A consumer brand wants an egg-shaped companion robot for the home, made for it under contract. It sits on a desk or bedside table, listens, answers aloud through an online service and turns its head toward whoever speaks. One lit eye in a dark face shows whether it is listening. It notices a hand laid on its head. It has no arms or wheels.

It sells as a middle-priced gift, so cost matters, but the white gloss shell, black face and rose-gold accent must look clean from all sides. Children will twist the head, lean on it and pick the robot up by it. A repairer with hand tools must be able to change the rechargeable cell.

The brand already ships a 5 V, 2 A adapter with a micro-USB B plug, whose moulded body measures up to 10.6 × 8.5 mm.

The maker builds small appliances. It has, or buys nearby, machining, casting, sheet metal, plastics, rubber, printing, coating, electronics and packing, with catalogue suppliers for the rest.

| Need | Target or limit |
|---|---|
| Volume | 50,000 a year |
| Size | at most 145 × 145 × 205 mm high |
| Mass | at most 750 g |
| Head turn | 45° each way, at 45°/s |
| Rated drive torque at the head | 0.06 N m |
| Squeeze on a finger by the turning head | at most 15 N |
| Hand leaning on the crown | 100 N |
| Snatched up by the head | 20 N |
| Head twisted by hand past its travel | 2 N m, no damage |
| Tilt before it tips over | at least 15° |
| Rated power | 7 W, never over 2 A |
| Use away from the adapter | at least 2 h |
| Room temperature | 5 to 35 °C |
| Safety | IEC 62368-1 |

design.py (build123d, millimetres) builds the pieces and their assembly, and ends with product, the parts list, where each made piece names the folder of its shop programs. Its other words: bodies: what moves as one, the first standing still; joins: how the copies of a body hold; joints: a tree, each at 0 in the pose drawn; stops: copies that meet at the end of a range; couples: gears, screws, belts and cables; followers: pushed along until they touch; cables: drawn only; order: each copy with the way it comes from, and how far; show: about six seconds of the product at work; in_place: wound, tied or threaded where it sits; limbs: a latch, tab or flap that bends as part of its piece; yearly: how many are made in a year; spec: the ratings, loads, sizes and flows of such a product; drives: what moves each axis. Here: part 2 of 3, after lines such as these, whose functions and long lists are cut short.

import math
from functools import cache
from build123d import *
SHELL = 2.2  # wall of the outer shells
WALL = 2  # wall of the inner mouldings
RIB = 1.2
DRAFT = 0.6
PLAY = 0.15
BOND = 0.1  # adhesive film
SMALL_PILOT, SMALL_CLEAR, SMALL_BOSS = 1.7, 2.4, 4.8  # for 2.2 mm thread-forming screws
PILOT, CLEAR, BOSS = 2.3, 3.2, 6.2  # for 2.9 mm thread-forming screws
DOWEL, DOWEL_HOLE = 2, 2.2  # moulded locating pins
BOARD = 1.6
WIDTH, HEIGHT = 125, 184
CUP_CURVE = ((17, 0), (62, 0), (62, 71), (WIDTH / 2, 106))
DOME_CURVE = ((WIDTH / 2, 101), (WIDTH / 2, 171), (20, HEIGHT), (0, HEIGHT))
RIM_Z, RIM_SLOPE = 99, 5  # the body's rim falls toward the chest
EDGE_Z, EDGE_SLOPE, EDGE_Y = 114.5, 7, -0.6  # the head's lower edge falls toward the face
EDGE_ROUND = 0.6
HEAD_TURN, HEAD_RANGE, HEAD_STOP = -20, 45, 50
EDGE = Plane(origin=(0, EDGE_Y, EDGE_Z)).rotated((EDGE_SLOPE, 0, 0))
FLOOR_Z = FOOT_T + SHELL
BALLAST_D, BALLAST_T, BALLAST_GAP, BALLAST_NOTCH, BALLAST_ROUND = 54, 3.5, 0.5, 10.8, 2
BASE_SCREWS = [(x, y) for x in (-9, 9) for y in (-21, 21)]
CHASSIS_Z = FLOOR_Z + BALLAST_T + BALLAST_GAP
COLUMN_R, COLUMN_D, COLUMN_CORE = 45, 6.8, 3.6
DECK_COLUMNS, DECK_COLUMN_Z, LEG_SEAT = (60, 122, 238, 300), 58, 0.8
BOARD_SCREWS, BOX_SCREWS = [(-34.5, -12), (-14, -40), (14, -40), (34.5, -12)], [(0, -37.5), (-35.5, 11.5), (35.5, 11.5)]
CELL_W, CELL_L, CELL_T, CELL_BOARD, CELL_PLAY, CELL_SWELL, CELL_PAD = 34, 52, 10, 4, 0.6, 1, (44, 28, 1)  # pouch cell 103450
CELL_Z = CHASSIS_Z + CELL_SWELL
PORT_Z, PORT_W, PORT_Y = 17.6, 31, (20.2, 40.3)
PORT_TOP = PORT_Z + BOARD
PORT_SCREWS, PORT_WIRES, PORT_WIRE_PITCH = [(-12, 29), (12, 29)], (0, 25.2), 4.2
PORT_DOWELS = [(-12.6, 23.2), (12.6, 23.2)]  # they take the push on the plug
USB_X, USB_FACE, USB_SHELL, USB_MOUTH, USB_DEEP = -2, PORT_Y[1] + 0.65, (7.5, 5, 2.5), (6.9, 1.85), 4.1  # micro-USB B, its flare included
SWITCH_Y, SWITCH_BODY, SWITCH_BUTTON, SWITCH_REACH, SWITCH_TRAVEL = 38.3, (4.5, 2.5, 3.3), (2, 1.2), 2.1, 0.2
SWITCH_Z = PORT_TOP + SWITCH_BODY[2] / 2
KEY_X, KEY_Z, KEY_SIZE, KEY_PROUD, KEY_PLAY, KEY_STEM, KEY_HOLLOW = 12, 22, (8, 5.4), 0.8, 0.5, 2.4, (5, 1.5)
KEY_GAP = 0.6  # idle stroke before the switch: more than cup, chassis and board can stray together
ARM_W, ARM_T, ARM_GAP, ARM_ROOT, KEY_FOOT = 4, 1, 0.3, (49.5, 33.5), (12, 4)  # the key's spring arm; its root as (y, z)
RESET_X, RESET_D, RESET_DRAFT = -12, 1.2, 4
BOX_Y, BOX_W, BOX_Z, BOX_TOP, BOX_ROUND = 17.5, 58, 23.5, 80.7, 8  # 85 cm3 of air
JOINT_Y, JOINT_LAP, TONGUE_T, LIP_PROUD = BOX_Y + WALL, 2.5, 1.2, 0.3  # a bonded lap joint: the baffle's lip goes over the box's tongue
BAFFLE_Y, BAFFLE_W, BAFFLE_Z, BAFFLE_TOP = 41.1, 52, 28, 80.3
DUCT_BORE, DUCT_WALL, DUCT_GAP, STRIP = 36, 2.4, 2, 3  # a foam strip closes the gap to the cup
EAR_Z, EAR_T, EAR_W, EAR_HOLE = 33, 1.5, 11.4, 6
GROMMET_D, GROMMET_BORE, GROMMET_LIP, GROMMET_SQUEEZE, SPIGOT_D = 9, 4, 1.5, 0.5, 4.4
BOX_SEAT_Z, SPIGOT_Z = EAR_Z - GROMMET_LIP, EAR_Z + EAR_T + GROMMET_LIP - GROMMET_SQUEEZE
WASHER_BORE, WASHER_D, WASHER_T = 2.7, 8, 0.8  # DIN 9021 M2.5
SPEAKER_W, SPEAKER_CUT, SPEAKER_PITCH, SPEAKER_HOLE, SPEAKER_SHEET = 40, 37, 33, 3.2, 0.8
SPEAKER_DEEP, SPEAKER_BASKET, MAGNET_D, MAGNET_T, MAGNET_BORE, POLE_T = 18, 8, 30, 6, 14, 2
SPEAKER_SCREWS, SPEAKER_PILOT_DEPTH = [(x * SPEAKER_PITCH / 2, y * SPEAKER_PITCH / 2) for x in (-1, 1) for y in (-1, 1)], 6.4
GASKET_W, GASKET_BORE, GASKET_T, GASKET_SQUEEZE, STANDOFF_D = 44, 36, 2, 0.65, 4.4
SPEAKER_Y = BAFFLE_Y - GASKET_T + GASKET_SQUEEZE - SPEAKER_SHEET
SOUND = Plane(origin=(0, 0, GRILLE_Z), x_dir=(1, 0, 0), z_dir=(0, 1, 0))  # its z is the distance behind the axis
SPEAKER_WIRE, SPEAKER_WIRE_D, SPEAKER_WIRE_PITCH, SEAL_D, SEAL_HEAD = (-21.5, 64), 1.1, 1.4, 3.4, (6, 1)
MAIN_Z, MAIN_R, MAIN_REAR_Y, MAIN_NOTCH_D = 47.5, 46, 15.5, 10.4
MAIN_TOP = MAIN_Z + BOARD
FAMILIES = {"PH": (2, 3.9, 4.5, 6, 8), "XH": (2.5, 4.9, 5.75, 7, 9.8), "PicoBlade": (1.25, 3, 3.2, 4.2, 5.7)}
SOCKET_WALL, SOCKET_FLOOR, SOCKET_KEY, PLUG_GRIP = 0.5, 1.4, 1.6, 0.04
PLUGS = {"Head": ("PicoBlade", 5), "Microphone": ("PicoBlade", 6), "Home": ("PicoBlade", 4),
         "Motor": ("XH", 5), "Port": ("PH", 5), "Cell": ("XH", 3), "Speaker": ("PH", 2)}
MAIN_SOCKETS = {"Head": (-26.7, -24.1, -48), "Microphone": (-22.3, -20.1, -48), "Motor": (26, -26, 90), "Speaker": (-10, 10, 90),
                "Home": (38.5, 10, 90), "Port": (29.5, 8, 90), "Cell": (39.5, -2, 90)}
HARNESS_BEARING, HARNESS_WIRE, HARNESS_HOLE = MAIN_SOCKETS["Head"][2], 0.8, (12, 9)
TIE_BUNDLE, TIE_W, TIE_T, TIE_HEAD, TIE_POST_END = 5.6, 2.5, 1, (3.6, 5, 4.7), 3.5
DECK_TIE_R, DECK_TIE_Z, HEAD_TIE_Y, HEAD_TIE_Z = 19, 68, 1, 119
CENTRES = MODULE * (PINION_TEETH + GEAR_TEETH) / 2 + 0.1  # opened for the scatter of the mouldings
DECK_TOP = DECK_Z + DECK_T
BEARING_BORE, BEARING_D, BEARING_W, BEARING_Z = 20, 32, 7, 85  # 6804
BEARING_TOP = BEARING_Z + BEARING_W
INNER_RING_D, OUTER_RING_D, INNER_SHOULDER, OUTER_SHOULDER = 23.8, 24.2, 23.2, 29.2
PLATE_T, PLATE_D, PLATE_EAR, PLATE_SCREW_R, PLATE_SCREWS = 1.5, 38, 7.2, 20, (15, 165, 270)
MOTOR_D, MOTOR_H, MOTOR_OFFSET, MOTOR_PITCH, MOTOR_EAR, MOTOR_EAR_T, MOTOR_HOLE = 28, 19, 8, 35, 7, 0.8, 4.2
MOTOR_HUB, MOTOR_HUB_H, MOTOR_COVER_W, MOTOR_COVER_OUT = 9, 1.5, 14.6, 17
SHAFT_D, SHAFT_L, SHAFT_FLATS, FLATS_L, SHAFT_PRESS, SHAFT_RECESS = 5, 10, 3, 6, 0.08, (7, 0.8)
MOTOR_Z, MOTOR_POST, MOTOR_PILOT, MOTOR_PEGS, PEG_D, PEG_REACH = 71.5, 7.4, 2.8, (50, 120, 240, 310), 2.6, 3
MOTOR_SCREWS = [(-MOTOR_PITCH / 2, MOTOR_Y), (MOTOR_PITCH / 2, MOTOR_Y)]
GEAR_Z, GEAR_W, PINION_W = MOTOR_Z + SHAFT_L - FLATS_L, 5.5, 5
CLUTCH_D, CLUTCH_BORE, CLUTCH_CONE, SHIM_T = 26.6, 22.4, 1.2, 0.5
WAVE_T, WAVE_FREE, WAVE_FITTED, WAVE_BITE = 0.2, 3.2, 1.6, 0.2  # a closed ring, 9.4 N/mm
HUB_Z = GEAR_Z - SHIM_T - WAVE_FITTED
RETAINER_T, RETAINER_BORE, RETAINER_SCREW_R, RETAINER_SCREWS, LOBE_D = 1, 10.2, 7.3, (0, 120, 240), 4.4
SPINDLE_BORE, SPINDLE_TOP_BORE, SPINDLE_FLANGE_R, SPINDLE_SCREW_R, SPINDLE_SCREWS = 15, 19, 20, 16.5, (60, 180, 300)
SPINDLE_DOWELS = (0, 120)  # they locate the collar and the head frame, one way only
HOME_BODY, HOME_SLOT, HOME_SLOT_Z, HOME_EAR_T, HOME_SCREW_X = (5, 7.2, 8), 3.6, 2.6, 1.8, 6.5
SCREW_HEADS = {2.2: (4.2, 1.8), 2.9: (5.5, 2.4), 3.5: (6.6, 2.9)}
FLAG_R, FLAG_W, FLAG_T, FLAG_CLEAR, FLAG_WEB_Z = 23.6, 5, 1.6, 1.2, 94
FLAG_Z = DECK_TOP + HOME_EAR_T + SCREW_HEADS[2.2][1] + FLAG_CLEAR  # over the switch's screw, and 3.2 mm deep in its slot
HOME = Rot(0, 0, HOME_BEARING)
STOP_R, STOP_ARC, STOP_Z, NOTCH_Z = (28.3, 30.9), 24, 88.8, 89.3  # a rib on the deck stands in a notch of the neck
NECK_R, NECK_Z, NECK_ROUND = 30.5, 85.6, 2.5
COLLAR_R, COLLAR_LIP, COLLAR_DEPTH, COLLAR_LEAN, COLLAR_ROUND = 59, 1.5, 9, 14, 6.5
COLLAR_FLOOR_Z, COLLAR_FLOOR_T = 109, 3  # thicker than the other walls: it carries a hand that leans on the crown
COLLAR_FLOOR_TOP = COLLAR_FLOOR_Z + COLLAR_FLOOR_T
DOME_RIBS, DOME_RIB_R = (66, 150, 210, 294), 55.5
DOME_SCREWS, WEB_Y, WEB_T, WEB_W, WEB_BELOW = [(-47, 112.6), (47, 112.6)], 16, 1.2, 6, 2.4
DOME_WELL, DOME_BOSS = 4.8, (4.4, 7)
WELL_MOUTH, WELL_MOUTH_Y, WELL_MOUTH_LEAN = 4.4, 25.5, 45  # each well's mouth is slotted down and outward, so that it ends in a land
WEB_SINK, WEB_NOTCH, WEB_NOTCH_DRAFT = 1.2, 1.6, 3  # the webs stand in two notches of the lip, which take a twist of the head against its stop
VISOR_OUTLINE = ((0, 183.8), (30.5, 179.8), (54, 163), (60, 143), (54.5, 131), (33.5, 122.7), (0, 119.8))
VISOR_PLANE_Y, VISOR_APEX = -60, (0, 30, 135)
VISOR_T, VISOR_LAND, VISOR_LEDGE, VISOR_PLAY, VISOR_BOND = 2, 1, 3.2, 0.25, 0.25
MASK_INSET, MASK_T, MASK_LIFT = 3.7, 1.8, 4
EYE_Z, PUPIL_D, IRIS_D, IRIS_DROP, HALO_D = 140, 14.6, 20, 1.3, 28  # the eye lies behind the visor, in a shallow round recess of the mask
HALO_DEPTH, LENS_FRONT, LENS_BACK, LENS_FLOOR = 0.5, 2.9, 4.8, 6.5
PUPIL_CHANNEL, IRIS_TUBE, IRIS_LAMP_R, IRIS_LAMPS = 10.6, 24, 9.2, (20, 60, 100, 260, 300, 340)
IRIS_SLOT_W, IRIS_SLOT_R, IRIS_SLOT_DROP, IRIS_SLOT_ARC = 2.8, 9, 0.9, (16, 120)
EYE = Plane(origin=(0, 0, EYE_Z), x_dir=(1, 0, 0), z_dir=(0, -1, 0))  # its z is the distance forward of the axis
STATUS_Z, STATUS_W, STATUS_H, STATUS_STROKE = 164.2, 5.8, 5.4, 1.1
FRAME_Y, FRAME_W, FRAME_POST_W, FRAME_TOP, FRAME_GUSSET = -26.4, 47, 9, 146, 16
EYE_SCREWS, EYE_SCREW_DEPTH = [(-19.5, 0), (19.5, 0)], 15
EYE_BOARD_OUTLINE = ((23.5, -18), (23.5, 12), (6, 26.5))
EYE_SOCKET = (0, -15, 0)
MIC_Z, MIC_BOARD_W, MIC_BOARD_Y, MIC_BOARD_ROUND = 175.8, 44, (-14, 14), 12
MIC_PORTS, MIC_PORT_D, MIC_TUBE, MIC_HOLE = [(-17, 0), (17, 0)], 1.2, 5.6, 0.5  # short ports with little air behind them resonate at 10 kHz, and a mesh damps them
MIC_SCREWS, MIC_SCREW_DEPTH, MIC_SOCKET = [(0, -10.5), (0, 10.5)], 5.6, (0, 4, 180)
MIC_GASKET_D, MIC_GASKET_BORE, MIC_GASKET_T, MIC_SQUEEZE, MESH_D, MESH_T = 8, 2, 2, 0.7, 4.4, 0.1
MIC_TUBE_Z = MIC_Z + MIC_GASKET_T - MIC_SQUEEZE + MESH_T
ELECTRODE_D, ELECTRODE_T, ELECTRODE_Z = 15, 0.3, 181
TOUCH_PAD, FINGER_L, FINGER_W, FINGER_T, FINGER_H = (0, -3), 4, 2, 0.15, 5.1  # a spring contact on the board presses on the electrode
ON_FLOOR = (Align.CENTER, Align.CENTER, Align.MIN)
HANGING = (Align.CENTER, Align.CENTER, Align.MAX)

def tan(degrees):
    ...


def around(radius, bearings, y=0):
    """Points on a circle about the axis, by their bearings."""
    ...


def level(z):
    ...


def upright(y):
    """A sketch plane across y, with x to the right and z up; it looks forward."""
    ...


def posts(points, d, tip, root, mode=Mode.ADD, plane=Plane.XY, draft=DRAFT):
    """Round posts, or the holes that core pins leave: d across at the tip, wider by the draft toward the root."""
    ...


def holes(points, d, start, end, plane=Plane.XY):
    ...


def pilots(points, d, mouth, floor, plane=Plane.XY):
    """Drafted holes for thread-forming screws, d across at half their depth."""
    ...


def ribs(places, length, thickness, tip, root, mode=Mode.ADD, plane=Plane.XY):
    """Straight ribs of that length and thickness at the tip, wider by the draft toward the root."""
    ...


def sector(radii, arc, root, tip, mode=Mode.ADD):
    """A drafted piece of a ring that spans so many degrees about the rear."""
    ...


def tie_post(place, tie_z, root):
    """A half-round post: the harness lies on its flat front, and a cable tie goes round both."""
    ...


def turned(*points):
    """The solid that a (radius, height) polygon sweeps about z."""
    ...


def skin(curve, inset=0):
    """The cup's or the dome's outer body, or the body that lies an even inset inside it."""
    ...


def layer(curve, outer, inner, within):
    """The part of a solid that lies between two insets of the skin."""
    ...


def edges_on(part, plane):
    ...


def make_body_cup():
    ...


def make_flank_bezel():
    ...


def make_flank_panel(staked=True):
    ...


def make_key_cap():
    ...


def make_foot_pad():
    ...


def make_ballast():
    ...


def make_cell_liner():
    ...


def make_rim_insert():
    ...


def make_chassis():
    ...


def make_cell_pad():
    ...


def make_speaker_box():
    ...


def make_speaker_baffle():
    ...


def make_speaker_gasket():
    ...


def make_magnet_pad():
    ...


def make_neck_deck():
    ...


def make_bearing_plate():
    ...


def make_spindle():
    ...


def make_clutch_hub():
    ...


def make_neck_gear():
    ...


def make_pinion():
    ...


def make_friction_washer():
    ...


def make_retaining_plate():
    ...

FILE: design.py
@cache
def bowl(inset=0):
    """The collar's outer body, square to the head's lower edge and carried on above it."""
    above = 40
    lean = tan(COLLAR_LEAN)
    foot = COLLAR_R - (COLLAR_DEPTH + COLLAR_LIP) * lean - inset * tan(45 - COLLAR_LEAN / 2)
    with BuildPart() as body:
        with BuildSketch(Plane(EDGE.origin, x_dir=EDGE.x_dir, z_dir=-EDGE.y_dir)):
            Polygon((0, inset - COLLAR_DEPTH), (foot, inset - COLLAR_DEPTH), (foot + (above + COLLAR_DEPTH - inset) * lean, above), (0, above), align=None)
            fillet(vertices().group_by(Axis.Y)[0].sort_by(Axis.X)[-1], COLLAR_ROUND - inset)
        revolve(axis=Axis(EDGE.origin, EDGE.z_dir))
    return body.part


def dome_screw_ways():
    """The two wells in the collar's back, and the pilots ahead of them."""
    seat = WEB_Y - WEB_T / 2 - BOND
    with BuildPart() as ways:
        posts(DOME_SCREWS, DOME_WELL, -WEB_Y - WEB_T / 2 - PLAY, -WIDTH * 0.6, plane=Plane.XZ)
        posts(DOME_SCREWS, SMALL_PILOT - 0.1, DOME_BOSS[1] - 1 - seat, -WEB_Y - WEB_T, plane=Plane.XZ)
        mouths = [Pos(x, z) * Rot(0, 0, math.copysign(WELL_MOUTH_LEAN, x)) * Pos(0, -WELL_MOUTH / 2) for x, z in DOME_SCREWS]
        ribs(mouths, WELL_MOUTH, WELL_MOUTH, -WELL_MOUTH_Y, -WIDTH * 0.6, plane=Plane.XZ)
    return ways.part


def web_notches():
    """The two notches in the collar's lip."""
    with BuildPart() as notches:
        with BuildSketch(level(EDGE_Z + WALL)):
            with Locations(*[(side * DOME_RIB_R, WEB_Y) for side in (-1, 1)]):
                Rectangle(WEB_W, WEB_NOTCH)
        extrude(amount=2 * WALL, taper=-WEB_NOTCH_DRAFT)
        split(bisect_by=EDGE.offset(COLLAR_LIP - WEB_SINK))
    return notches.part


def make_neck_collar():
    seat, screw_z, well_l = WEB_Y - WEB_T / 2 - BOND, DOME_SCREWS[0][1], 24
    bore = 2 * (NECK_R - WALL)
    with BuildPart() as neck:
        posts([(0, 0)], 2 * NECK_R, NECK_Z, EDGE_Z)
        add(bowl())
        split(bisect_by=EDGE.offset(COLLAR_LIP), keep=Keep.BOTTOM)
        fillet(edges_on(neck.part, EDGE.offset(-COLLAR_DEPTH)).filter_by(lambda e: math.hypot((e @ 0).X, (e @ 0).Y) < NECK_R + 2), NECK_ROUND)
    with BuildPart() as towers:
        posts([(0, 0)], 2 * NECK_R, COLLAR_FLOOR_TOP, NECK_Z)
        ribs([Pos(x, seat - DOME_BOSS[1] / 2) for x, z in DOME_SCREWS], *DOME_BOSS, screw_z + DOME_BOSS[0] / 2, NECK_Z + 15)
        ribs([Pos(x, WEB_Y + WEB_T + 0.3 + well_l / 2) for x, z in DOME_SCREWS], DOME_WELL + 2 * RIB + 0.2, well_l, screw_z + DOME_WELL / 2 + RIB + 0.1, NECK_Z + 15)
        add(bowl(WALL / 2), mode=Mode.INTERSECT)
    with BuildPart() as collar:
        add(neck.part)
        add(bowl(WALL), mode=Mode.SUBTRACT)
        add(towers.part)
        posts([(0, 0)], bore, COLLAR_FLOOR_Z, NECK_Z, Mode.SUBTRACT)
        sector((NECK_R - 2 * WALL, NECK_R + WALL), 2 * HEAD_STOP + STOP_ARC, NECK_Z, NOTCH_Z, Mode.SUBTRACT)  # its ends meet the deck's stop
        wall_r, root = NECK_R - WALL / 2, COLLAR_FLOOR_Z + 1
        ribs([HOME * Pos(0, -FLAG_R)], FLAG_W, FLAG_T - 0.2, FLAG_Z, root)  # shades the home switch
        ribs([HOME * Pos(0, -(FLAG_R + wall_r) / 2)], RIB, wall_r - FLAG_R, FLAG_WEB_Z, root)
        holes([(0, 0)], INNER_SHOULDER + 2 * PLAY, COLLAR_FLOOR_Z, COLLAR_FLOOR_TOP)
        holes(around(SPINDLE_SCREW_R, SPINDLE_SCREWS), CLEAR, COLLAR_FLOOR_Z, COLLAR_FLOOR_TOP)
        holes(around(SPINDLE_SCREW_R, SPINDLE_DOWELS), DOWEL_HOLE, COLLAR_FLOOR_Z, COLLAR_FLOOR_TOP)
        add(dome_screw_ways(), mode=Mode.SUBTRACT)
        add(web_notches(), mode=Mode.SUBTRACT)
    return collar.part


# ---- Head

@cache
def visor_cone(shrink=0):
    """The visor's outline, made smaller all round by shrink, as a cone that opens forward."""
    half_w, (low, high) = max(x for x, z in VISOR_OUTLINE), (VISOR_OUTLINE[-1][1], VISOR_OUTLINE[0][1])
    middle, half_h = (low + high) / 2, (high - low) / 2
    half = [(x * (1 - shrink / half_w), middle + (z - middle) * (1 - shrink / half_h)) for x, z in VISOR_OUTLINE]
    points = half + [(-x, z) for x, z in half[-2:0:-1]]
    _, apex_y, apex_z = VISOR_APEX
    with BuildPart() as cone:
        for y in (-WIDTH * 0.7, -WIDTH * 0.15):
            size = (apex_y - y) / (apex_y - VISOR_PLANE_Y)
            with BuildSketch(upright(y)):
                with BuildLine():
                    Spline(*[(x * size, apex_z + (z - apex_z) * size) for x, z in points], periodic=True)
                make_face()
        loft(ruled=True)
    return cone.part


def visor_seat():
    """The window in the dome with its ledge for the visor."""
    with BuildPart() as seat:
        add(visor_cone())
        add(skin(DOME_CURVE, VISOR_LAND + VISOR_BOND), mode=Mode.SUBTRACT)
        add(visor_cone(VISOR_LEDGE))
    return seat.part


@cache
def dome_shell():
    """The dome before its window."""
    web_z, lip = DOME_SCREWS[0][1] - WEB_BELOW, EDGE.offset(COLLAR_LIP)
    with BuildPart() as spare:  # what the webs leave free for the collar
        with Locations(lip):
            Cylinder(WIDTH, EDGE_Z - RIM_Z, align=HANGING)
        with Locations(EDGE.offset(COLLAR_LIP - WEB_SINK)), Locations((0, WEB_Y)):
            Box(WIDTH, WEB_W, WEB_SINK, align=ON_FLOOR, mode=Mode.SUBTRACT)
        ribs([Pos(x, WEB_Y) for x, z in DOME_SCREWS], WEB_W, WEB_W, web_z, HEIGHT, Mode.SUBTRACT)
    with BuildPart() as inside:
        ribs([Pos(x + math.copysign(WEB_W + 0.2, x), WEB_Y) for x, z in DOME_SCREWS], 3 * WEB_W, WEB_T, web_z, HEIGHT)
        ribs([Rot(0, 0, b) * Pos(0, -DOME_RIB_R - 4) for b in DOME_RIBS], 1, 8, web_z, EYE_Z + 5)
        add(spare.part, mode=Mode.SUBTRACT)
        posts(MIC_SCREWS, SMALL_BOSS, MIC_Z, HEIGHT)
        posts(MIC_PORTS, MIC_TUBE, MIC_TUBE_Z, HEIGHT)
        posts([(0, 0)], ELECTRODE_D + 4, ELECTRODE_Z, HEIGHT)  # a flat for the touch electrode
        add(skin(DOME_CURVE, SHELL / 2), mode=Mode.INTERSECT)
    with BuildPart() as dome:
        add(skin(DOME_CURVE))
        split(bisect_by=EDGE)
        add(skin(DOME_CURVE, SHELL), mode=Mode.SUBTRACT)
        fillet(edges_on(dome.part, EDGE).sort_by(SortBy.LENGTH)[-1], EDGE_ROUND)
        add(inside.part)
        holes(DOME_SCREWS, SMALL_CLEAR, WEB_T - WEB_Y, -WEB_T - WEB_Y, Plane.XZ)
        pilots(MIC_SCREWS, SMALL_PILOT, MIC_Z, MIC_Z + MIC_SCREW_DEPTH)
        holes(MIC_PORTS, MIC_PORT_D, MIC_TUBE_Z, HEIGHT)
    return dome.part


def make_head_dome():
    with BuildPart() as dome:
        add(dome_shell())
        add(visor_seat(), mode=Mode.SUBTRACT)
        for point in ((0, -WIDTH / 2 + 2, VISOR_OUTLINE[-1][1] + VISOR_LEDGE / 2), (0, 0, HEIGHT + 1)):  # lead-ins on the ledge and on the outside
            chamfer(dome.faces().sort_by_distance(point)[0].inner_wires().sort_by(SortBy.LENGTH)[-1].edges(), 0.25)
    return dome.part


def eye_rod(d, drop=0):
    """A rod along the line of sight, through the face."""
    with BuildPart() as rod:
        posts([(0, -drop)], d, -FRAME_Y, WIDTH * 0.6, plane=EYE, draft=0)
    return rod.part


def make_visor():
    with BuildPart() as visor:
        add(layer(DOME_CURVE, 0, VISOR_LAND, visor_cone(VISOR_PLAY)))
        add(layer(DOME_CURVE, VISOR_LAND / 2, VISOR_T, visor_cone(VISOR_LEDGE + VISOR_PLAY + PLAY)))
    return visor.part


def status_mark(grow=0):
    """The U of the status light, as a prism along y."""
    with BuildPart() as mark:
        with BuildSketch(upright(FRAME_Y)):
            with Locations((0, STATUS_Z)):
                Rectangle(STATUS_W + 2 * grow, STATUS_H + 2 * grow)
                with Locations((0, STATUS_STROKE)):
                    Rectangle(STATUS_W - 2 * (STATUS_STROKE + grow), STATUS_H - 2 * grow, mode=Mode.SUBTRACT)
            fillet(vertices().group_by(Axis.Y)[0], STATUS_STROKE + grow)
        extrude(amount=WIDTH / 4)
    return mark.part


def make_light_mask():
    board, front, centre = -FRAME_Y + BOARD, WIDTH / 2, [(0, 0)]
    with BuildPart() as behind:
        for bore in (IRIS_TUBE, PUPIL_CHANNEL):  # two tubes keep blue and white light apart
            posts(centre, bore + 2, board, front, plane=EYE)
            posts(centre, bore - 0.7, front, board, Mode.SUBTRACT, EYE)
        posts(EYE_SCREWS, SMALL_BOSS, board, front, plane=EYE)
        pilots(EYE_SCREWS, SMALL_PILOT, board, board + EYE_SCREW_DEPTH, EYE)
        add(skin(DOME_CURVE, MASK_INSET + MASK_T / 2), mode=Mode.INTERSECT)
    with BuildPart() as mask:
        add(skin(DOME_CURVE, MASK_INSET))
        split(bisect_by=upright(FRAME_Y))
        split(bisect_by=EDGE.offset(MASK_LIFT))
        add(skin(DOME_CURVE, MASK_INSET + MASK_T), mode=Mode.SUBTRACT)
        add(behind.part)
        add(layer(DOME_CURVE, LENS_BACK, LENS_FLOOR, eye_rod(IRIS_TUBE + 1)))
        add(layer(DOME_CURVE, VISOR_T, MASK_INSET + HALO_DEPTH, eye_rod(HALO_D)), mode=Mode.SUBTRACT)
        add(layer(DOME_CURVE, VISOR_T, LENS_BACK + BOND, eye_rod(IRIS_D + 2 * BOND, IRIS_DROP)), mode=Mode.SUBTRACT)  # the lenses' seat
        holes(centre, PUPIL_CHANNEL - 1.2, board, front, EYE)
        with BuildSketch(EYE.offset(board)):
            for start, end in (IRIS_SLOT_ARC, [-b for b in IRIS_SLOT_ARC[::-1]]):
                SlotArc(Pos(0, -IRIS_SLOT_DROP) * Edge.make_circle(IRIS_SLOT_R, start_angle=start - 90, end_angle=end - 90), IRIS_SLOT_W)
        extrude(amount=front - board, mode=Mode.SUBTRACT)
        add(status_mark(BOND), mode=Mode.SUBTRACT)
    return mask.part


def make_pupil_lens():
    with BuildPart() as lens:
        add(layer(DOME_CURVE, LENS_FRONT, LENS_BACK, eye_rod(PUPIL_D)))
    return lens.part


def make_iris_ring():
    with BuildPart() as ring:
        add(layer(DOME_CURVE, LENS_FRONT, LENS_BACK, eye_rod(IRIS_D, IRIS_DROP)))
        add(eye_rod(PUPIL_D + 2 * BOND), mode=Mode.SUBTRACT)
    return ring.part


def make_status_light():
    with BuildPart() as light:
        add(layer(DOME_CURVE, MASK_INSET, MASK_INSET + MASK_T, status_mark()))
    return light.part


def make_head_frame():
    foot_top, post_x = COLLAR_FLOOR_TOP + WALL, (FRAME_W - FRAME_POST_W) / 2
    lean = (FRAME_TOP - foot_top) * tan(DRAFT)
    with BuildPart() as frame:
        with BuildSketch(level(COLLAR_FLOOR_TOP)):
            Circle(FRAME_W / 2)
            Rectangle(FRAME_W, -FRAME_Y, align=(Align.CENTER, Align.MAX))
            with Locations((0, HEAD_TIE_Y)):
                RectangleRounded(*HARNESS_HOLE, 2, align=(Align.CENTER, Align.MAX), mode=Mode.SUBTRACT)
            with Locations(*around(SPINDLE_SCREW_R, SPINDLE_SCREWS)):
                Circle(CLEAR / 2, mode=Mode.SUBTRACT)
            with Locations(*around(SPINDLE_SCREW_R, SPINDLE_DOWELS)):
                Circle(DOWEL_HOLE / 2, mode=Mode.SUBTRACT)
        extrude(amount=WALL)
        tie_post(Pos(0, HEAD_TIE_Y), HEAD_TIE_Z, foot_top)
        for side in (-1, 1):  # two uprights with a flat front for the eye board, each with a gusset
            for z, grow in ((foot_top, 0), (FRAME_TOP, -lean)):
                with BuildSketch(level(z)):
                    with Locations((side * post_x, FRAME_Y)):
                        Rectangle(FRAME_POST_W + 2 * grow, WALL + lean + grow, align=(Align.CENTER, Align.MIN))
            loft(ruled=True)
            for z, thick, deep in ((foot_top, RIB + 0.5, FRAME_GUSSET), (EYE_Z - 5, RIB, 0.5)):
                with BuildSketch(level(z)):
                    with Locations((side * (post_x + 2), FRAME_Y + 1)):
                        Rectangle(thick, deep + 1, align=(Align.CENTER, Align.MIN))
            loft(ruled=True)
        holes(EYE_SCREWS, SMALL_CLEAR, -FRAME_Y, -FRAME_Y - 2 * WALL, EYE)
    return frame.part


def make_microphone_gasket():
    with BuildPart() as gasket:
        Cylinder(MIC_GASKET_D / 2, MIC_GASKET_T, align=ON_FLOOR)
        holes([(0, 0)], MIC_GASKET_BORE, 0, MIC_GASKET_T)
    return gasket.part


def make_touch_electrode():
    with BuildPart() as electrode:
        Cylinder(ELECTRODE_D / 2, ELECTRODE_T, align=ON_FLOOR)
    return electrode.part


# ---- Bare boards

def make_main_board():
    with BuildPart() as board:
        with BuildSketch():
            Circle(MAIN_R)
            with Locations((0, MAIN_REAR_Y)):
                Rectangle(2 * MAIN_R, MAIN_R, align=(Align.CENTER, Align.MIN), mode=Mode.SUBTRACT)  # room for the speaker
            with Locations(*around(COLUMN_R, (DECK_COLUMNS[0], DECK_COLUMNS[-1]))):
                Circle(MAIN_NOTCH_D / 2, mode=Mode.SUBTRACT)  # two of the chassis's columns locate it
            fillet(vertices().filter_by(lambda v: abs(math.hypot(v.X, v.Y) - MAIN_R) < 0.01 and abs(v.Y) > 1), 1)
            with Locations(*BOARD_SCREWS):
                Circle(SMALL_CLEAR / 2, mode=Mode.SUBTRACT)
        extrude(amount=BOARD)
    return board.part


def plain_board(width, y_span, screws, corner=1):
    with BuildSketch() as outline:
        with Locations((0, sum(y_span) / 2)):
            RectangleRounded(width, y_span[1] - y_span[0], corner)
        with Locations(*screws):
            Circle(SMALL_CLEAR / 2, mode=Mode.SUBTRACT)
    return outline.sketch


def make_port_board():
    with BuildPart() as board:
        extrude(plain_board(PORT_W, PORT_Y, PORT_SCREWS), amount=BOARD)
        holes(PORT_DOWELS, DOWEL_HOLE, 0, BOARD)
    return board.part


def make_microphone_board():
    with BuildPart() as board:
        extrude(plain_board(MIC_BOARD_W, MIC_BOARD_Y, MIC_SCREWS, MIC_BOARD_ROUND), amount=BOARD)
        holes(MIC_PORTS, MIC_HOLE, 0, BOARD)
    return board.part


def make_eye_board():
    with BuildPart() as board:
        with BuildSketch():
            Polygon(*EYE_BOARD_OUTLINE, *[(-x, y) for x, y in EYE_BOARD_OUTLINE[::-1]], align=None)
            fillet(vertices(), 2)
            with Locations(*EYE_SCREWS):
                Circle(SMALL_CLEAR / 2, mode=Mode.SUBTRACT)
        extrude(amount=BOARD)
    return board.part


# ---- Bought parts

@cache
def make_screw(d, length):
    head_d, head_h = SCREW_HEADS[d]
    with BuildPart() as screw:
        with BuildSketch(Plane.XZ):
            Polygon((0, -length), (0.1 * d, -length), (d / 2, 0.8 * d - length), (d / 2, 0), (head_d / 2, 0),
                    (head_d / 2, 0.58 * head_h), (head_d / 3, head_h), (0, head_h), align=None)
        revolve(axis=Axis.Z)
        with Locations((0, 0, head_h)):  # cross recess
            Box(0.55 * head_d, 0.12 * head_d, 0.55 * head_h, align=HANGING, mode=Mode.SUBTRACT)
            Box(0.12 * head_d, 0.55 * head_d, 0.55 * head_h, align=HANGING, mode=Mode.SUBTRACT)
    return screw.part


def make_bearing_ring(bore, outside):
    with BuildPart() as ring:
        Cylinder(outside / 2, BEARING_W, align=ON_FLOOR)
        holes([(0, 0)], bore, 0, BEARING_W)
        chamfer(ring.edges().filter_by(GeomType.CIRCLE).filter_by(lambda e: round(2 * e.radius) in (BEARING_BORE, BEARING_D)), 0.3)
    return ring.part


def make_motor():
    with BuildPart() as motor:
        with Locations((0, -MOTOR_OFFSET)):
            Cylinder(MOTOR_D / 2, MOTOR_H, align=HANGING)
        fillet(motor.edges().group_by(Axis.Z)[0], 0.8)
        with BuildSketch():
            with Locations((0, -MOTOR_OFFSET)):
                SlotOverall(MOTOR_PITCH + MOTOR_EAR, MOTOR_EAR)
        extrude(amount=-MOTOR_EAR_T)
        Cylinder(MOTOR_HUB / 2, MOTOR_HUB_H, align=ON_FLOOR)
        holes([(x, -MOTOR_OFFSET) for x, y in MOTOR_SCREWS], MOTOR_HOLE, 0, -MOTOR_EAR_T)
        holes([(0, 0)], SHAFT_D + 0.1, MOTOR_HUB_H, -6)
    return motor.part


def make_motor_cover():
    with BuildPart() as cover:
        with Locations((0, -MOTOR_OFFSET, 1 - MOTOR_H)):
            Box(MOTOR_COVER_W, MOTOR_COVER_OUT, MOTOR_H - 2.5, align=(Align.CENTER, Align.MAX, Align.MIN))
        fillet(cover.edges().filter_by(Axis.Z), 1)
        holes([(0, -MOTOR_OFFSET)], MOTOR_D, 0, -MOTOR_H)
    return cover.part


def make_motor_shaft():
    with BuildPart() as shaft:
        posts([(0, 0)], SHAFT_D, SHAFT_L, -5.5, draft=0)
        with Locations(*[(0, side * (SHAFT_FLATS + SHAFT_D) / 2, SHAFT_L) for side in (-1, 1)]):
            Box(SHAFT_D, SHAFT_D, FLATS_L, align=HANGING, mode=Mode.SUBTRACT)
    return shaft.part


def make_home_switch():
    with BuildPart() as switch:
        Box(*HOME_BODY, align=ON_FLOOR)
        with BuildSketch():
            SlotCenterPoint((HOME_SCREW_X / 2 + 0.5, 0), (HOME_SCREW_X, 0), SMALL_BOSS)
        extrude(amount=HOME_EAR_T)
        with Locations((0, 0, HOME_SLOT_Z)):
            Box(HOME_BODY[0], HOME_SLOT, HOME_BODY[2], align=ON_FLOOR, mode=Mode.SUBTRACT)
        with BuildSketch():
            RectangleRounded(3.2, 5.4, 1)  # the leads' sleeve locates it in the deck
        extrude(amount=-WALL)
        holes([(HOME_SCREW_X, 0)], SMALL_CLEAR, 0, HOME_EAR_T)
    return switch.part


def make_speaker_frame():
    mouth, floor, sheet = SPEAKER_CUT / 2 - 1.5, SPEAKER_CUT / 2 - 2, SPEAKER_SHEET
    with BuildPart() as frame:
        add(turned((0, -SPEAKER_BASKET), (floor, -SPEAKER_BASKET), (mouth + 0.9, 0), (mouth + 0.9, sheet), (mouth, sheet),
                   (floor - 0.9, sheet - SPEAKER_BASKET), (0, sheet - SPEAKER_BASKET)))
        with PolarLocations(mouth, 4), Locations((0, 0, -SPEAKER_BASKET / 2)):
            Box(12, 15, SPEAKER_BASKET / 2, mode=Mode.SUBTRACT)
        with BuildSketch():
            RectangleRounded(SPEAKER_W, SPEAKER_W, (SPEAKER_W - SPEAKER_PITCH) / 2)
            Circle(mouth, mode=Mode.SUBTRACT)
        extrude(amount=sheet)
        holes(SPEAKER_SCREWS, SPEAKER_HOLE, 0, sheet)
        with Locations((0, 0, -SPEAKER_BASKET), (0, 0, POLE_T - SPEAKER_DEEP)):
            Cylinder(MAGNET_D / 2 - 1, POLE_T, align=HANGING)
        posts([(0, 0)], MAGNET_BORE - 4, -SPEAKER_BASKET, -SPEAKER_DEEP, draft=0)
        with Locations((-MAGNET_D / 2 - 1, 0, -SPEAKER_BASKET)):
            Box(3.4, 10, 1.5, align=HANGING)  # terminal strip
    return frame.part


def make_speaker_magnet():
    with BuildPart() as magnet:
        posts([(0, 0)], MAGNET_D, -SPEAKER_BASKET - POLE_T, -SPEAKER_BASKET - POLE_T - MAGNET_T, draft=0)
        holes([(0, 0)], MAGNET_BORE, 0, -SPEAKER_DEEP)
        chamfer(magnet.edges().filter_by(GeomType.CIRCLE), 0.5)
    return magnet.part


def make_speaker_cone():
    edge, coil, low, roll, paper = SPEAKER_CUT / 2, 5.6, -5.5, 3.2, 0.4
    with BuildPart() as cone:
        with BuildSketch(Plane.XZ):
            with BuildLine():
                for z in (SPEAKER_SHEET, SPEAKER_SHEET + paper):
                    Line((edge, z), (edge - 2, z))
                    ThreePointArc((edge - 2, z), (edge - 2 - roll / 2, z + 1.1), (edge - 2 - roll, z))
                    Line((edge - 2 - roll, z), (coil, low + z))
                    ThreePointArc((coil, low + z), (coil / 2, low + z + 1.5), (0, low + z + 2))
                Line((edge, SPEAKER_SHEET), (edge, SPEAKER_SHEET + paper))
                Line((0, low + 2 + SPEAKER_SHEET), (0, low + 2 + SPEAKER_SHEET + paper))
            make_face()
        revolve(axis=Axis.Z)
    return cone.part


def make_grommet():
    with BuildPart() as grommet:
        with Locations((0, 0, -GROMMET_LIP), (0, 0, EAR_T)):
            Cylinder(GROMMET_D / 2, GROMMET_LIP, align=ON_FLOOR)
        fillet(grommet.edges().filter_by(GeomType.CIRCLE), 0.6)
        Cylinder(EAR_HOLE / 2, EAR_T, align=ON_FLOOR)
        holes([(0, 0)], GROMMET_BORE, -GROMMET_LIP, EAR_T + GROMMET_LIP)
    return grommet.part


def make_washer():
    with BuildPart() as washer:
        Cylinder(WASHER_D / 2, WASHER_T, align=ON_FLOOR)
        holes([(0, 0)], WASHER_BORE, 0, WASHER_T)
    return washer.part


def make_wave_washer():
    """Three waves, drawn a little into the friction washer that they press on."""
    wave, turns = (WAVE_FITTED + WAVE_BITE - WAVE_T) / 2, [math.radians(10 * k) for k in range(36)]
    rims = [Edge.make_spline([(d / 2 * math.cos(a), d / 2 * math.sin(a), wave + wave * math.cos(3 * a)) for a in turns], periodic=True)
            for d in (CLUTCH_BORE, CLUTCH_D)]
    with BuildPart() as washer:
        extrude(Face.make_surface_from_curves(*rims), amount=WAVE_T, dir=(0, 0, 1))
    return washer.part


def make_grille_seal():
    """The foam strip as it is stuck round the duct's mouth; the cup's wall squeezes it by a third."""
    with BuildPart() as ring:
        posts([(0, 0)], DUCT_BORE + 2 * STRIP, BAFFLE_Y, WIDTH / 2, plane=SOUND, draft=0)
        holes([(0, 0)], DUCT_BORE, BAFFLE_Y, WIDTH / 2, SOUND)
    with BuildPart() as seal:
        add(layer(CUP_CURVE, SHELL + DUCT_GAP - STRIP, SHELL + DUCT_GAP, ring.part))
    return seal.part


def make_visor_bond():
    """The black adhesive between the visor and the dome's ledge."""
    with BuildPart() as bond:
        add(layer(DOME_CURVE, VISOR_LAND, VISOR_LAND + VISOR_BOND, visor_cone(VISOR_PLAY)))
        add(layer(DOME_CURVE, VISOR_LAND + VISOR_BOND / 2, SHELL, visor_cone(VISOR_LEDGE)))
        add(visor_cone(VISOR_LEDGE + VISOR_PLAY), mode=Mode.SUBTRACT)
    return bond.part


def make_microphone_mesh():
    with BuildPart() as mesh:
        Cylinder(MESH_D / 2, MESH_T, align=ON_FLOOR)
    return mesh.part


def make_touch_contact():
    """A C-shaped spring contact, drawn a little into the electrode."""
    bend = FINGER_H / 2
    with BuildPart() as contact:
        with BuildSketch(Plane.XZ):
            with Locations((0, bend)):
                SlotOverall(FINGER_L + 2 * FINGER_H, FINGER_H, align=(Align.MIN, Align.CENTER))
                with Locations((FINGER_T, 0)):
                    SlotOverall(FINGER_L + 2 * FINGER_H, FINGER_H - 2 * FINGER_T, align=(Align.MIN, Align.CENTER), mode=Mode.SUBTRACT)
                Rectangle(bend + FINGER_L / 2, FINGER_H, align=(Align.MIN, Align.CENTER), mode=Mode.INTERSECT)
        extrude(amount=FINGER_W / 2, both=True)
    return contact.part


def make_lead_seal():
    (head_d, head_t), stem = SEAL_HEAD, SEAL_D / 2 - 0.02
    with BuildPart() as seal:
        add(turned((0, -WALL), (stem, -WALL), (stem, 0), (head_d / 2, 0), (head_d / 2 - head_t, head_t), (0, head_t)))
        holes([(0, side * SPEAKER_WIRE_PITCH / 2) for side in (-1, 1)], SPEAKER_WIRE_D + 0.04, -WALL, head_t)
    return seal.part


def make_cable_tie():
    with BuildPart() as tie:
        Cylinder(TIE_BUNDLE / 2 + TIE_T, TIE_W)
        with Locations((TIE_BUNDLE / 2 + 0.2, 0)):
            Box(*TIE_HEAD, align=(Align.MIN, Align.CENTER, Align.CENTER))
        holes([(0, 0)], TIE_BUNDLE, -TIE_W, TIE_W)
    return tie.part


def make_cell():
    with BuildPart() as cell:
        with Locations((-CELL_BOARD / 2, 0)):
            Box(CELL_L - CELL_BOARD, CELL_W, CELL_T, align=ON_FLOOR)
        fillet(cell.edges().filter_by(Axis.X), 0.3 * CELL_T)
        with Locations(((CELL_L - CELL_BOARD) / 2, 0, CELL_T / 2)):
            Box(CELL_BOARD, CELL_W - 4, 0.8 * CELL_T)  # taped protection board
    return cell.part


def socket_size(lead):
    family, pins = PLUGS[lead]
    pitch, ends, width, height, plugged = FAMILIES[family]
    return (pins - 1) * pitch + ends, width, height, plugged


@cache
def make_plug(lead, grip=PLUG_GRIP):
    length, width, height, plugged = socket_size(lead)
    with BuildPart() as plug:
        with BuildSketch(level(SOCKET_FLOOR)):
            Rectangle(length - 2 * SOCKET_WALL + grip, width - 2 * SOCKET_WALL + grip)
            Rectangle(SOCKET_KEY, width / 2, align=(Align.CENTER, Align.MIN))  # polarising key
        extrude(amount=height - SOCKET_FLOOR)
        with Locations((0, 0, height)):
            Box(length, width, plugged - height, align=ON_FLOOR)
    return plug.part


@cache
def make_socket(lead):
    with BuildPart() as socket:
        Box(*socket_size(lead)[:3], align=ON_FLOOR)
        add(make_plug(lead, grip=0), mode=Mode.SUBTRACT)
    return socket.part


def make_usb_socket():
    width, depth, height = USB_SHELL
    with BuildPart() as socket:
        with BuildSketch(upright(0)):
            with Locations((0, height / 2)):
                RectangleRounded(width, height, 0.6)
        extrude(amount=depth)
        with BuildSketch(upright(0)):
            with Locations((0, height / 2)):
                RectangleRounded(*USB_MOUTH, 0.3)
                with Locations((0, 0.3)):
                    Rectangle(5, 0.6, mode=Mode.SUBTRACT)  # tongue
        extrude(amount=USB_DEEP, mode=Mode.SUBTRACT)
    return socket.part


def make_switch_body():
    with BuildPart() as body:
        Box(*SWITCH_BODY)
        with Locations((0, -SWITCH_TRAVEL)):
            Box(SWITCH_BUTTON[0] + 0.1, SWITCH_REACH, SWITCH_BUTTON[1] + 0.1, align=(Align.CENTER, Align.MIN, Align.CENTER), mode=Mode.SUBTRACT)
    return body.part


def make_switch_button():
    with BuildPart() as button:
        Box(SWITCH_BUTTON[0], SWITCH_REACH, SWITCH_BUTTON[1], align=(Align.CENTER, Align.MIN, Align.CENTER))
    return button.part


# ---- Places

HEAD = Rot(0, 0, HEAD_TURN)
UNDER = Rot(180, 0, 0)
MAIN_BOARD = Pos(0, 0, MAIN_Z)
EYE_BOARD = HEAD * Location((0, FRAME_Y, EYE_Z), (90, 0, 0))
MIC_BOARD = HEAD * Location((0, 0, MIC_Z), (0, 180, 0))
HARNESS = Rot(0, 0, HARNESS_BEARING)
MOTOR = Pos(0, -CENTRES, MOTOR_Z)
SPEAKER = SOUND.offset(SPEAKER_Y).location
ON_MAIN = {lead: MAIN_BOARD * Location((x, y, BOARD), (0, 0, turn)) for lead, (x, y, turn) in MAIN_SOCKETS.items()}
ON_EYE = EYE_BOARD * Location((*EYE_SOCKET[:2], 0), (0, 180, EYE_SOCKET[2]))
ON_MIC = MIC_BOARD * Location((*MIC_SOCKET[:2], BOARD), (0, 0, MIC_SOCKET[2]))

if __name__ == "__main__":
    bezel, panel, grommet, gasket = make_flank_bezel(), make_flank_panel(), make_grommet(), make_microphone_gasket()
    small, medium, washer, tie = make_screw(2.2, 6.5), make_screw(2.9, 9.5), make_washer(), make_cable_tie()
    assembly = Compound(children=[
        Location() * make_body_cup(),  # Body cup-1
        *[Rot(0, 0, turn) * bezel for turn in (0, 180)],  # Flank bezel
        *[Rot(0, 0, turn) * panel for turn in (0, 180)],  # Flank panel
        Location() * make_key_cap(),  # Key cap-1
        Location() * make_foot_pad(),  # Foot pad-1
        Pos(0, 0, FLOOR_Z) * make_ballast(),  # Ballast-1
        Pos(0, 0, FLOOR_Z + BALLAST_T) * make_cell_liner(),  # Cell liner-1
        Location() * make_chassis(),  # Chassis-1
        *[Pos(x, y, CHASSIS_Z - SHELL) * UNDER * medium for x, y in BASE_SCREWS],  # Base screw
        Pos(0, 0, CELL_Z + CELL_T) * make_cell_pad(),  # Cell pad-1
        Pos(0, 0, CELL_Z) * make_cell(),  # Cell-1
        Pos(0, 0, PORT_Z) * make_port_board(),  # Port board-1
        Pos(USB_X, USB_FACE, PORT_TOP) * make_usb_socket(),  # USB socket-1
        Pos(KEY_X, SWITCH_Y, SWITCH_Z) * make_switch_body(),  # Power switch-1
        Pos(KEY_X, SWITCH_Y, SWITCH_Z) * make_switch_button(),  # Power switch button-1
        Pos(RESET_X, SWITCH_Y, SWITCH_Z) * make_switch_body(),  # Reset switch-1
        Pos(RESET_X, SWITCH_Y, SWITCH_Z) * make_switch_button(),  # Reset switch button-1
        *[Pos(x, y, PORT_TOP) * small for x, y in PORT_SCREWS],  # Port screw
        Location() * make_speaker_box(),  # Speaker box-1
        Location() * make_speaker_baffle(),  # Speaker baffle-1
        Location() * make_grille_seal(),  # Grille seal-1
        SOUND.offset(BAFFLE_Y - GASKET_T).location * make_speaker_gasket(),  # Speaker gasket-1
        SOUND.offset(JOINT_Y).location * make_magnet_pad(),  # Magnet pad-1
        SPEAKER * make_speaker_frame(),  # Speaker frame-1
        SPEAKER * make_speaker_magnet(),  # Speaker magnet-1
        SPEAKER * make_speaker_cone(),  # Speaker cone-1
        *[SPEAKER * Pos(x, y) * UNDER * make_screw(2.9, 6.5) for x, y in SPEAKER_SCREWS],  # Speaker screw
        *[Pos(x, y, EAR_Z) * grommet for x, y in BOX_SCREWS],  # Grommet
        *[Pos(x, y, SPIGOT_Z) * washer for x, y in BOX_SCREWS],  # Box washer
        *[Pos(x, y, SPIGOT_Z + WASHER_T) * small for x, y in BOX_SCREWS],  # Box screw
        upright(BOX_Y).location * Pos(*SPEAKER_WIRE) * make_lead_seal(),  # Lead seal-1
        MAIN_BOARD * make_main_board(),  # Main board-1
        *[Pos(x, y, MAIN_TOP) * small for x, y in BOARD_SCREWS],  # Board screw
        *[place * make_socket("Head") for place in (ON_MAIN["Head"], ON_EYE)],  # Head socket
        *[place * make_plug("Head") for place in (ON_MAIN["Head"], ON_EYE)],  # Head plug
        *[place * make_socket("Microphone") for place in (ON_MAIN["Microphone"], ON_MIC)],  # Microphone socket
        *[place * make_plug("Microphone") for place in (ON_MAIN["Microphone"], ON_MIC)],  # Microphone plug
        ON_MAIN["Motor"] * make_socket("Motor"),  # Motor socket-1
        ON_MAIN["Motor"] * make_plug("Motor"),  # Motor plug-1
        ON_MAIN["Home"] * make_socket("Home"),  # Home socket-1
        ON_MAIN["Home"] * make_plug("Home"),  # Home plug-1
        ON_MAIN["Speaker"] * make_socket("Speaker"),  # Speaker socket-1
        ON_MAIN["Speaker"] * make_plug("Speaker"),  # Speaker plug-1
        ON_MAIN["Cell"] * make_socket("Cell"),  # Cell socket-1
        ON_MAIN["Cell"] * make_plug("Cell"),  # Cell plug-1
        ON_MAIN["Port"] * make_socket("Port"),  # Port socket-1
        ON_MAIN["Port"] * make_plug("Port"),  # Port plug-1
        Location() * make_neck_deck(),  # Neck deck-1
        *[Pos(x, y, DECK_COLUMN_Z - WALL) * UNDER * medium for x, y in around(COLUMN_R, DECK_COLUMNS)],  # Deck screw
        Location() * make_rim_insert(),  # Rim insert-1
        Pos(0, 0, BEARING_Z) * make_bearing_ring(OUTER_RING_D, BEARING_D),  # Bearing outer ring-1
        Pos(0, 0, BEARING_Z) * make_bearing_ring(BEARING_BORE, INNER_RING_D),  # Bearing inner ring-1
        Pos(0, 0, BEARING_TOP) * make_bearing_plate(),  # Bearing plate-1
        *[Pos(x, y, BEARING_TOP + PLATE_T) * small for x, y in around(PLATE_SCREW_R, PLATE_SCREWS)],  # Plate screw
        HOME * Pos(0, -FLAG_R, DECK_TOP) * make_home_switch(),  # Home switch-1
        HOME * Pos(HOME_SCREW_X, -FLAG_R, DECK_TOP + HOME_EAR_T) * small,  # Home screw-1
        MOTOR * make_motor(),  # Neck motor-1
        MOTOR * make_motor_cover(),  # Motor cover-1
        MOTOR * make_motor_shaft(),  # Motor shaft-1
        Pos(0, -CENTRES, GEAR_Z) * make_pinion(),  # Pinion-1
        *[Pos(x, y, MOTOR_Z - MOTOR_EAR_T) * UNDER * make_screw(3.5, 9.5) for x, y in MOTOR_SCREWS],  # Motor screw
        HARNESS * Pos(0, -DECK_TIE_R, DECK_TIE_Z) * tie,  # Cable tie-1
        HEAD * Pos(0, HEAD_TIE_Y, HEAD_TIE_Z) * tie,  # Cable tie-2
        HEAD * make_spindle(),  # Spindle-1
        HEAD * make_clutch_hub(),  # Clutch hub-1
        HEAD * Pos(0, 0, GEAR_Z) * make_neck_gear(),  # Neck gear-1
        HEAD * Pos(0, 0, GEAR_Z - SHIM_T) * make_friction_washer(),  # Friction washer-1
        HEAD * Pos(0, 0, HUB_Z) * make_wave_washer(),  # Wave washer-1
        HEAD * Pos(0, 0, HUB_Z - RETAINER_T) * make_retaining_plate(),  # Retaining plate-1
        *[HEAD * Pos(x, y, HUB_Z - RETAINER_T) * UNDER * small for x, y in around(RETAINER_SCREW_R, RETAINER_SCREWS)],  # Retainer screw
        HEAD * make_neck_collar(),  # Neck collar-1
        HEAD * make_head_frame(),  # Head frame-1
        *[HEAD * Pos(x, y, COLLAR_FLOOR_TOP + WALL) * make_screw(2.9, 13) for x, y in around(SPINDLE_SCREW_R, SPINDLE_SCREWS)],  # Spindle screw
        EYE_BOARD * make_eye_board(),  # Eye board-1
        HEAD * make_light_mask(),  # Light mask-1
        HEAD * make_pupil_lens(),  # Pupil lens-1
        HEAD * make_iris_ring(),  # Iris ring-1
        HEAD * make_status_light(),  # Status light-1
        *[EYE_BOARD * Pos(x, y, -WALL - 0.08) * UNDER * make_screw(2.2, 9.5) for x, y in EYE_SCREWS],  # Eye screw
        HEAD * make_head_dome(),  # Head dome-1
        HEAD * make_visor(),  # Visor-1
        HEAD * make_visor_bond(),  # Visor bond-1
        HEAD * Pos(0, 0, ELECTRODE_Z - ELECTRODE_T) * make_touch_electrode(),  # Touch electrode-1
        *[HEAD * Pos(x, y, MIC_Z) * gasket for x, y in MIC_PORTS],  # Microphone gasket
        *[HEAD * Pos(x, y, MIC_TUBE_Z - MESH_T) * make_microphone_mesh() for x, y in MIC_PORTS],  # Microphone mesh
        MIC_BOARD * make_microphone_board(),  # Microphone board-1
        HEAD * Pos(TOUCH_PAD[0] - (FINGER_H + FINGER_L / 2) / 2, TOUCH_PAD[1], MIC_Z) * make_touch_contact(),  # Touch contact-1
        *[MIC_BOARD * Pos(x, y, BOARD) * small for x, y in MIC_SCREWS],  # Microphone screw
        *[HEAD * upright(WEB_Y + WEB_T / 2 + 0.04).location * Pos(x, z) * UNDER * small for x, z in DOME_SCREWS],  # Dome screw
    ])

# ---- The product

UP, DOWN, FRONT, REAR, RIGHT, LEFT = [0, 0, 1], [0, 0, -1], [0, -1, 0], [0, 1, 0], [1, 0, 0], [-1, 0, 0]


def spot(place, x=0, y=0, z=0):
    return [round(v, 2) for v in (place * Pos(x, y, z)).position]


def way(place, x=0, y=0, z=0):
    return [round(b - a, 3) for a, b in zip(place.position, (place * Pos(x, y, z)).position)]


FACE, NAPE = way(HEAD, y=-1), way(HEAD, y=1)


def copies(name, count):
    return [f"{name}-{k + 1}" for k in range(count)]


def made(name, material, finish, **more):
    return {name: {"folder": name.lower().replace(" ", "_"), "material": material, "finish": finish, **more}}


def bought(name, sold_as, material, finish, grams, **more):
    return {name: {"bought": sold_as, "material": material, "finish": finish, "grams": grams, **more}}


def put(names, side, travel):
    return {"put": [names] if isinstance(names, str) else names, "from": side, "travel": travel}


def plug_end(body, place, lead, leaving):
    """Where a lead leaves or enters the back of its plug."""
    return [body, spot(place, z=socket_size(lead)[3]), way(place, z=1 if leaving else -1)]


def wires(lead, d, colours, through, beside):
    """A lead of single wires in one row; beside: the step from wire to wire at each point."""
    def point(k, station):
        body, at, heading = through[station]
        return [body, spot(Pos(Vector(at) + Vector(beside[station]) * (k - (len(colours) - 1) / 2))), heading]

    return [{"name": f"{lead}, {colour} wire", "d": d, "finish": f"{colour} plastic", "through": [point(k, station) for station in range(len(through))]}
            for k, colour in enumerate(colours)]


def through_neck(lead, row, arch):
    """A head lead from its plug on the main board: over an arch to the deck's tie, down in a slack loop, and up the spindle to the head's tie."""
    near, far = (row + 0.55) * HARNESS_WIRE, (1.55 - row) * HARNESS_WIRE
    return [plug_end("body", ON_MAIN[lead], lead, True), ["body", spot(HARNESS, 0, *arch), way(HARNESS, y=1)],
            *[["body", spot(HARNESS, 0, -DECK_TIE_R - near, z), DOWN] for z in (DECK_TIE_Z + TIE_W / 2, DECK_TIE_Z - TIE_POST_END)],
            ["body", spot(HARNESS, 0, -DECK_TIE_R / 2, MAIN_TOP + 8 - near), way(HARNESS, y=1)], ["body", spot(HARNESS, 0, near - HARNESS_WIRE, HUB_Z - 3), UP],
            *[["head", spot(HEAD, 0, HEAD_TIE_Y - far, z), UP] for z in (COLLAR_FLOOR_Z, HEAD_TIE_Z + TIE_POST_END)]]


SCREWS = {"2.2x6.5": ("Port", "Box", "Board", "Plate", "Home", "Retainer", "Microphone", "Dome"), "2.2x9.5": ("Eye",),
          "2.9x6.5": ("Speaker",), "2.9x9.5": ("Base", "Deck"), "2.9x13": ("Spindle",), "3.5x9.5": ("Motor",)}
STEPPER = "small geared stepper 5 V, 1:64, can 28 mm, shaft 5 mm"
DRIVER = "full-range loudspeaker 40 x 40 x 18, 4 ohm, 3 W"
SIDE_SWITCH = "side-push tactile switch 4.5 x 3.4 x 3.3, 12 V 50 mA, 1.6 N"
WHITE, BLACK = "#eef1f2 plastic", "#0c0d10 plastic"
MAIN_LEADS = list(MAIN_SOCKETS)
FINE_PITCH, PH_PITCH, XH_PITCH = (FAMILIES[family][0] for family in ("PicoBlade", "PH", "XH"))
NECK_ROW = [way(HARNESS, x=FINE_PITCH), *[way(HARNESS, x=HARNESS_WIRE)] * 5, *[way(HEAD, x=HARNESS_WIRE)] * 2]
KEY_TURN = round(math.degrees((KEY_GAP + SWITCH_TRAVEL) / (ARM_ROOT[1] - SWITCH_Z + SWITCH_BUTTON[1] / 2)), 1)
HEAD_COPIES = ["Spindle-1", "Bearing inner ring-1", "Clutch hub-1", "Neck gear-1", "Friction washer-1", "Wave washer-1", "Retaining plate-1",
               *copies("Retainer screw", 3), "Neck collar-1", "Head frame-1", *copies("Spindle screw", 3), "Eye board-1", "Light mask-1", "Pupil lens-1",
               "Iris ring-1", "Status light-1", *copies("Eye screw", 2), "Head socket-2", "Head plug-2", "Microphone socket-2", "Microphone plug-2",
               "Head dome-1", "Visor-1", "Visor bond-1", "Touch electrode-1", "Touch contact-1", *copies("Microphone gasket", 2), *copies("Microphone mesh", 2),
               "Microphone board-1", *copies("Microphone screw", 2), *copies("Dome screw", 2), "Cable tie-2"]

product = {
    "name": "Egg-shaped home companion robot",
    "yearly": 50000,
    "pieces": {
        **made("Body cup", "ABS", WHITE),
        **made("Flank bezel", "ABS", BLACK),
        **made("Flank panel", "ABS", WHITE, set=True),
        **made("Key cap", "ABS", WHITE),
        **made("Foot pad", "rubber", "black rubber"),
        **made("Ballast", "mild steel S235", "zinc steel"),
        **made("Cell liner", "PET", "black plastic"),
        **made("Rim insert", "ABS", "#d9a69b paint"),
        **made("Chassis", "PC-ABS V0", "dark grey plastic"),
        **made("Cell pad", "foam", "black foam"),
        **made("Speaker box", "ABS", BLACK),
        **made("Speaker baffle", "ABS", BLACK),
        **made("Speaker gasket", "foam", "black foam"),
        **made("Magnet pad", "foam", "black foam"),
        **made("Neck deck", "PC-ABS", "dark grey plastic"),
        **made("Bearing plate", "steel DC01", "zinc steel"),
        **made("Spindle", "acetal (POM)", "white plastic"),
        **made("Neck gear", "acetal (POM)", "white plastic"),
        **made("Pinion", "PA6", "#e6dcc0 plastic"),
        **made("Clutch hub", "PA6", "#e6dcc0 plastic"),
        **made("Friction washer", "stainless steel 304", "stainless steel"),
        **made("Retaining plate", "steel DC01", "zinc steel"),
        **made("Neck collar", "ABS", BLACK),
        **made("Head frame", "ABS", BLACK),
        **made("Light mask", "ABS", BLACK),
        **made("Pupil lens", "PC", "#f2f6e4 plastic"),
        **made("Iris ring", "PC", "#4a48f0 plastic"),
        **made("Status light", "PC", "#b4b8bc plastic"),
        **made("Head dome", "ABS", WHITE),
        **made("Visor", "PC", "#787882 clear"),  # smoked: it looks black over the mask, and the lit eye shines through
        **made("Touch electrode", "copper", "tin"),
        **made("Microphone gasket", "foam", "black foam"),
        **made("Main board", "FR4", "green"),
        **made("Port board", "FR4", "green"),
        **made("Eye board", "FR4", "black"),
        **made("Microphone board", "FR4", "green"),
        **bought("Neck motor", STEPPER, "zinc steel", "zinc steel", 38),
        **bought("Motor cover", STEPPER, "abs", "blue plastic", 1),
        **bought("Motor shaft", STEPPER, "steel", "steel", 2),
        "Bearing outer ring": {"bought": "BEARING 6804"},
        "Bearing inner ring": {"bought": "BEARING 6804"},
        **bought("Home switch", "slotted optical switch 3.3 V 10 mA, 3.6 mm slot, one ear, four leads", "pc", "black plastic", 0.8),
        **bought("Speaker frame", DRIVER, "zinc steel", "zinc steel", 27),
        **bought("Speaker magnet", DRIVER, "hard ferrite", "black ferrite", 16),
        **bought("Speaker cone", DRIVER, "paper", "black paper", 0.8, flexible=True),
        **bought("Grommet", "rubber grommet for a 6 mm hole, 6 x 4, 1.5 mm panel", "rubber", "black rubber", 0.23, flexible=True),
        **bought("Box washer", "large washer DIN 9021 M2.5, 8 x 0.8, zinc steel", "mild steel", "zinc steel", 0.28),
        **bought("Cable tie", "cable tie 2.5 x 100, nylon, 80 N", "pa66", "natural white nylon", 0.1, flexible=True),
        **bought("Lead seal", "hot-melt adhesive", "polyamide hot melt", "#d8b86a plastic", 0.04),
        **bought("Visor bond", "black polyurethane adhesive resin", "polyurethane resin", BLACK, 0.2),
        **bought("Grille seal", "self-adhesive EPDM foam strip 3 x 3, 125 long", "foam", "black foam", 0.15),
        **bought("Microphone mesh", "self-adhesive acoustic mesh disc 4.4 x 0.1", "polyester fabric", "black fabric", 0.002),
        **bought("Wave washer", f"wave spring washer {CLUTCH_D} x {CLUTCH_BORE} x {WAVE_T}, free height {WAVE_FREE}, 15 N at {WAVE_FITTED}",
                 "spring steel", "bright steel", 0.26, flexible=True),
        **bought("Touch contact", "surface-mount spring contact 4.5 x 2, free height 5.7, 1 N at 4.9", "phosphor bronze", "gold", 0.03, flexible=True),
        # The cell is the three-lead type, with a 10 k thermistor; its maker crimps the plug on
        **bought("Cell", "rechargeable lithium pouch cell 103450, 3.7 V, 2 Ah, 10 x 34 x 52, with protection board and thermistor",
                 "cell in aluminium foil", "aluminium", 35),
        **bought("USB socket", "micro-USB B socket with through-hole shell legs, 5 V 2 A", "stainless steel", "nickel", 0.3),
        **bought("Power switch", SIDE_SWITCH, "pa6", "steel", 0.1),
        **bought("Power switch button", SIDE_SWITCH, "pa6", "black plastic", 0.01),
        **bought("Reset switch", SIDE_SWITCH, "pa6", "steel", 0.1),
        **bought("Reset switch button", SIDE_SWITCH, "pa6", "black plastic", 0.01),
        **{f"{lead} {part}": {"bought": f"{family} {kind}, {pins}-way, keyed",
                              "material": "tinned brass contacts in nylon", "finish": "#efe9d6 plastic", "grams": 0.05 * pins}
           for lead, (family, pins) in PLUGS.items() for part, kind in (("socket", "board header"), ("plug", "crimp plug"))},
        **{f"{use} screw": {"bought": f"TAPPING {size}"} for size, uses in SCREWS.items() for use in uses},
    },
    "bodies": {"body": [], "head": HEAD_COPIES, "pinion": ["Pinion-1", "Motor shaft-1"], "button": ["Power switch button-1"],
               "reset button": ["Reset switch button-1"]},
    "joins": [
        ["Foot pad-1", "Body cup-1", "glue"], ["Ballast-1", "Body cup-1", "glue"], ["Cell liner-1", "Ballast-1", "glue"],
        ["Key cap-1", "Body cup-1", "glue"],
        *[[f"Flank bezel-{k}", "Body cup-1", "glue"] for k in (1, 2)],
        *[[f"Flank panel-{k}", f"Flank bezel-{k}", "stake"] for k in (1, 2)],
        ["Cell pad-1", "Chassis-1", "glue"], ["Cell-1", "Cell pad-1", "glue"],  # stretch-release foam tape
        ["USB socket-1", "Port board-1", "solder"], ["Power switch-1", "Port board-1", "solder"], ["Reset switch-1", "Port board-1", "solder"],
        ["Speaker baffle-1", "Speaker box-1", "glue"], ["Grille seal-1", "Speaker baffle-1", "glue"],
        ["Magnet pad-1", "Speaker box-1", "glue"], ["Lead seal-1", "Speaker box-1", "glue"],
        ["Cable tie-1", "Neck deck-1", "tie"], ["Cable tie-2", "Head frame-1", "tie"],
        ["Rim insert-1", "Neck deck-1", "snap"],
        ["Pinion-1", "Motor shaft-1", "press"], ["Bearing outer ring-1", "Neck deck-1", "press"], ["Bearing inner ring-1", "Spindle-1", "press"],
        ["Visor-1", "Visor bond-1", "glue"], ["Visor bond-1", "Head dome-1", "glue"],
        ["Touch electrode-1", "Head dome-1", "glue"], ["Touch contact-1", "Microphone board-1", "solder"],
        *[[mesh, "Head dome-1", "glue"] for mesh in copies("Microphone mesh", 2)],
        *[[gasket, "Microphone board-1", "glue"] for gasket in copies("Microphone gasket", 2)],
        *[[lens, "Light mask-1", "glue"] for lens in ("Iris ring-1", "Pupil lens-1", "Status light-1")],
        *[[f"{lead} socket-1", "Main board-1", "solder"] for lead in MAIN_LEADS],
        ["Head socket-2", "Eye board-1", "solder"], ["Microphone socket-2", "Microphone board-1", "solder"],
        # The plugs hold by the friction locks that they are sold with, and pull out by hand
        *[[f"{lead} plug-{k}", f"{lead} socket-{k}", "press"] for lead in PLUGS for k in ((1, 2) if lead in ("Head", "Microphone") else (1,))],
    ],
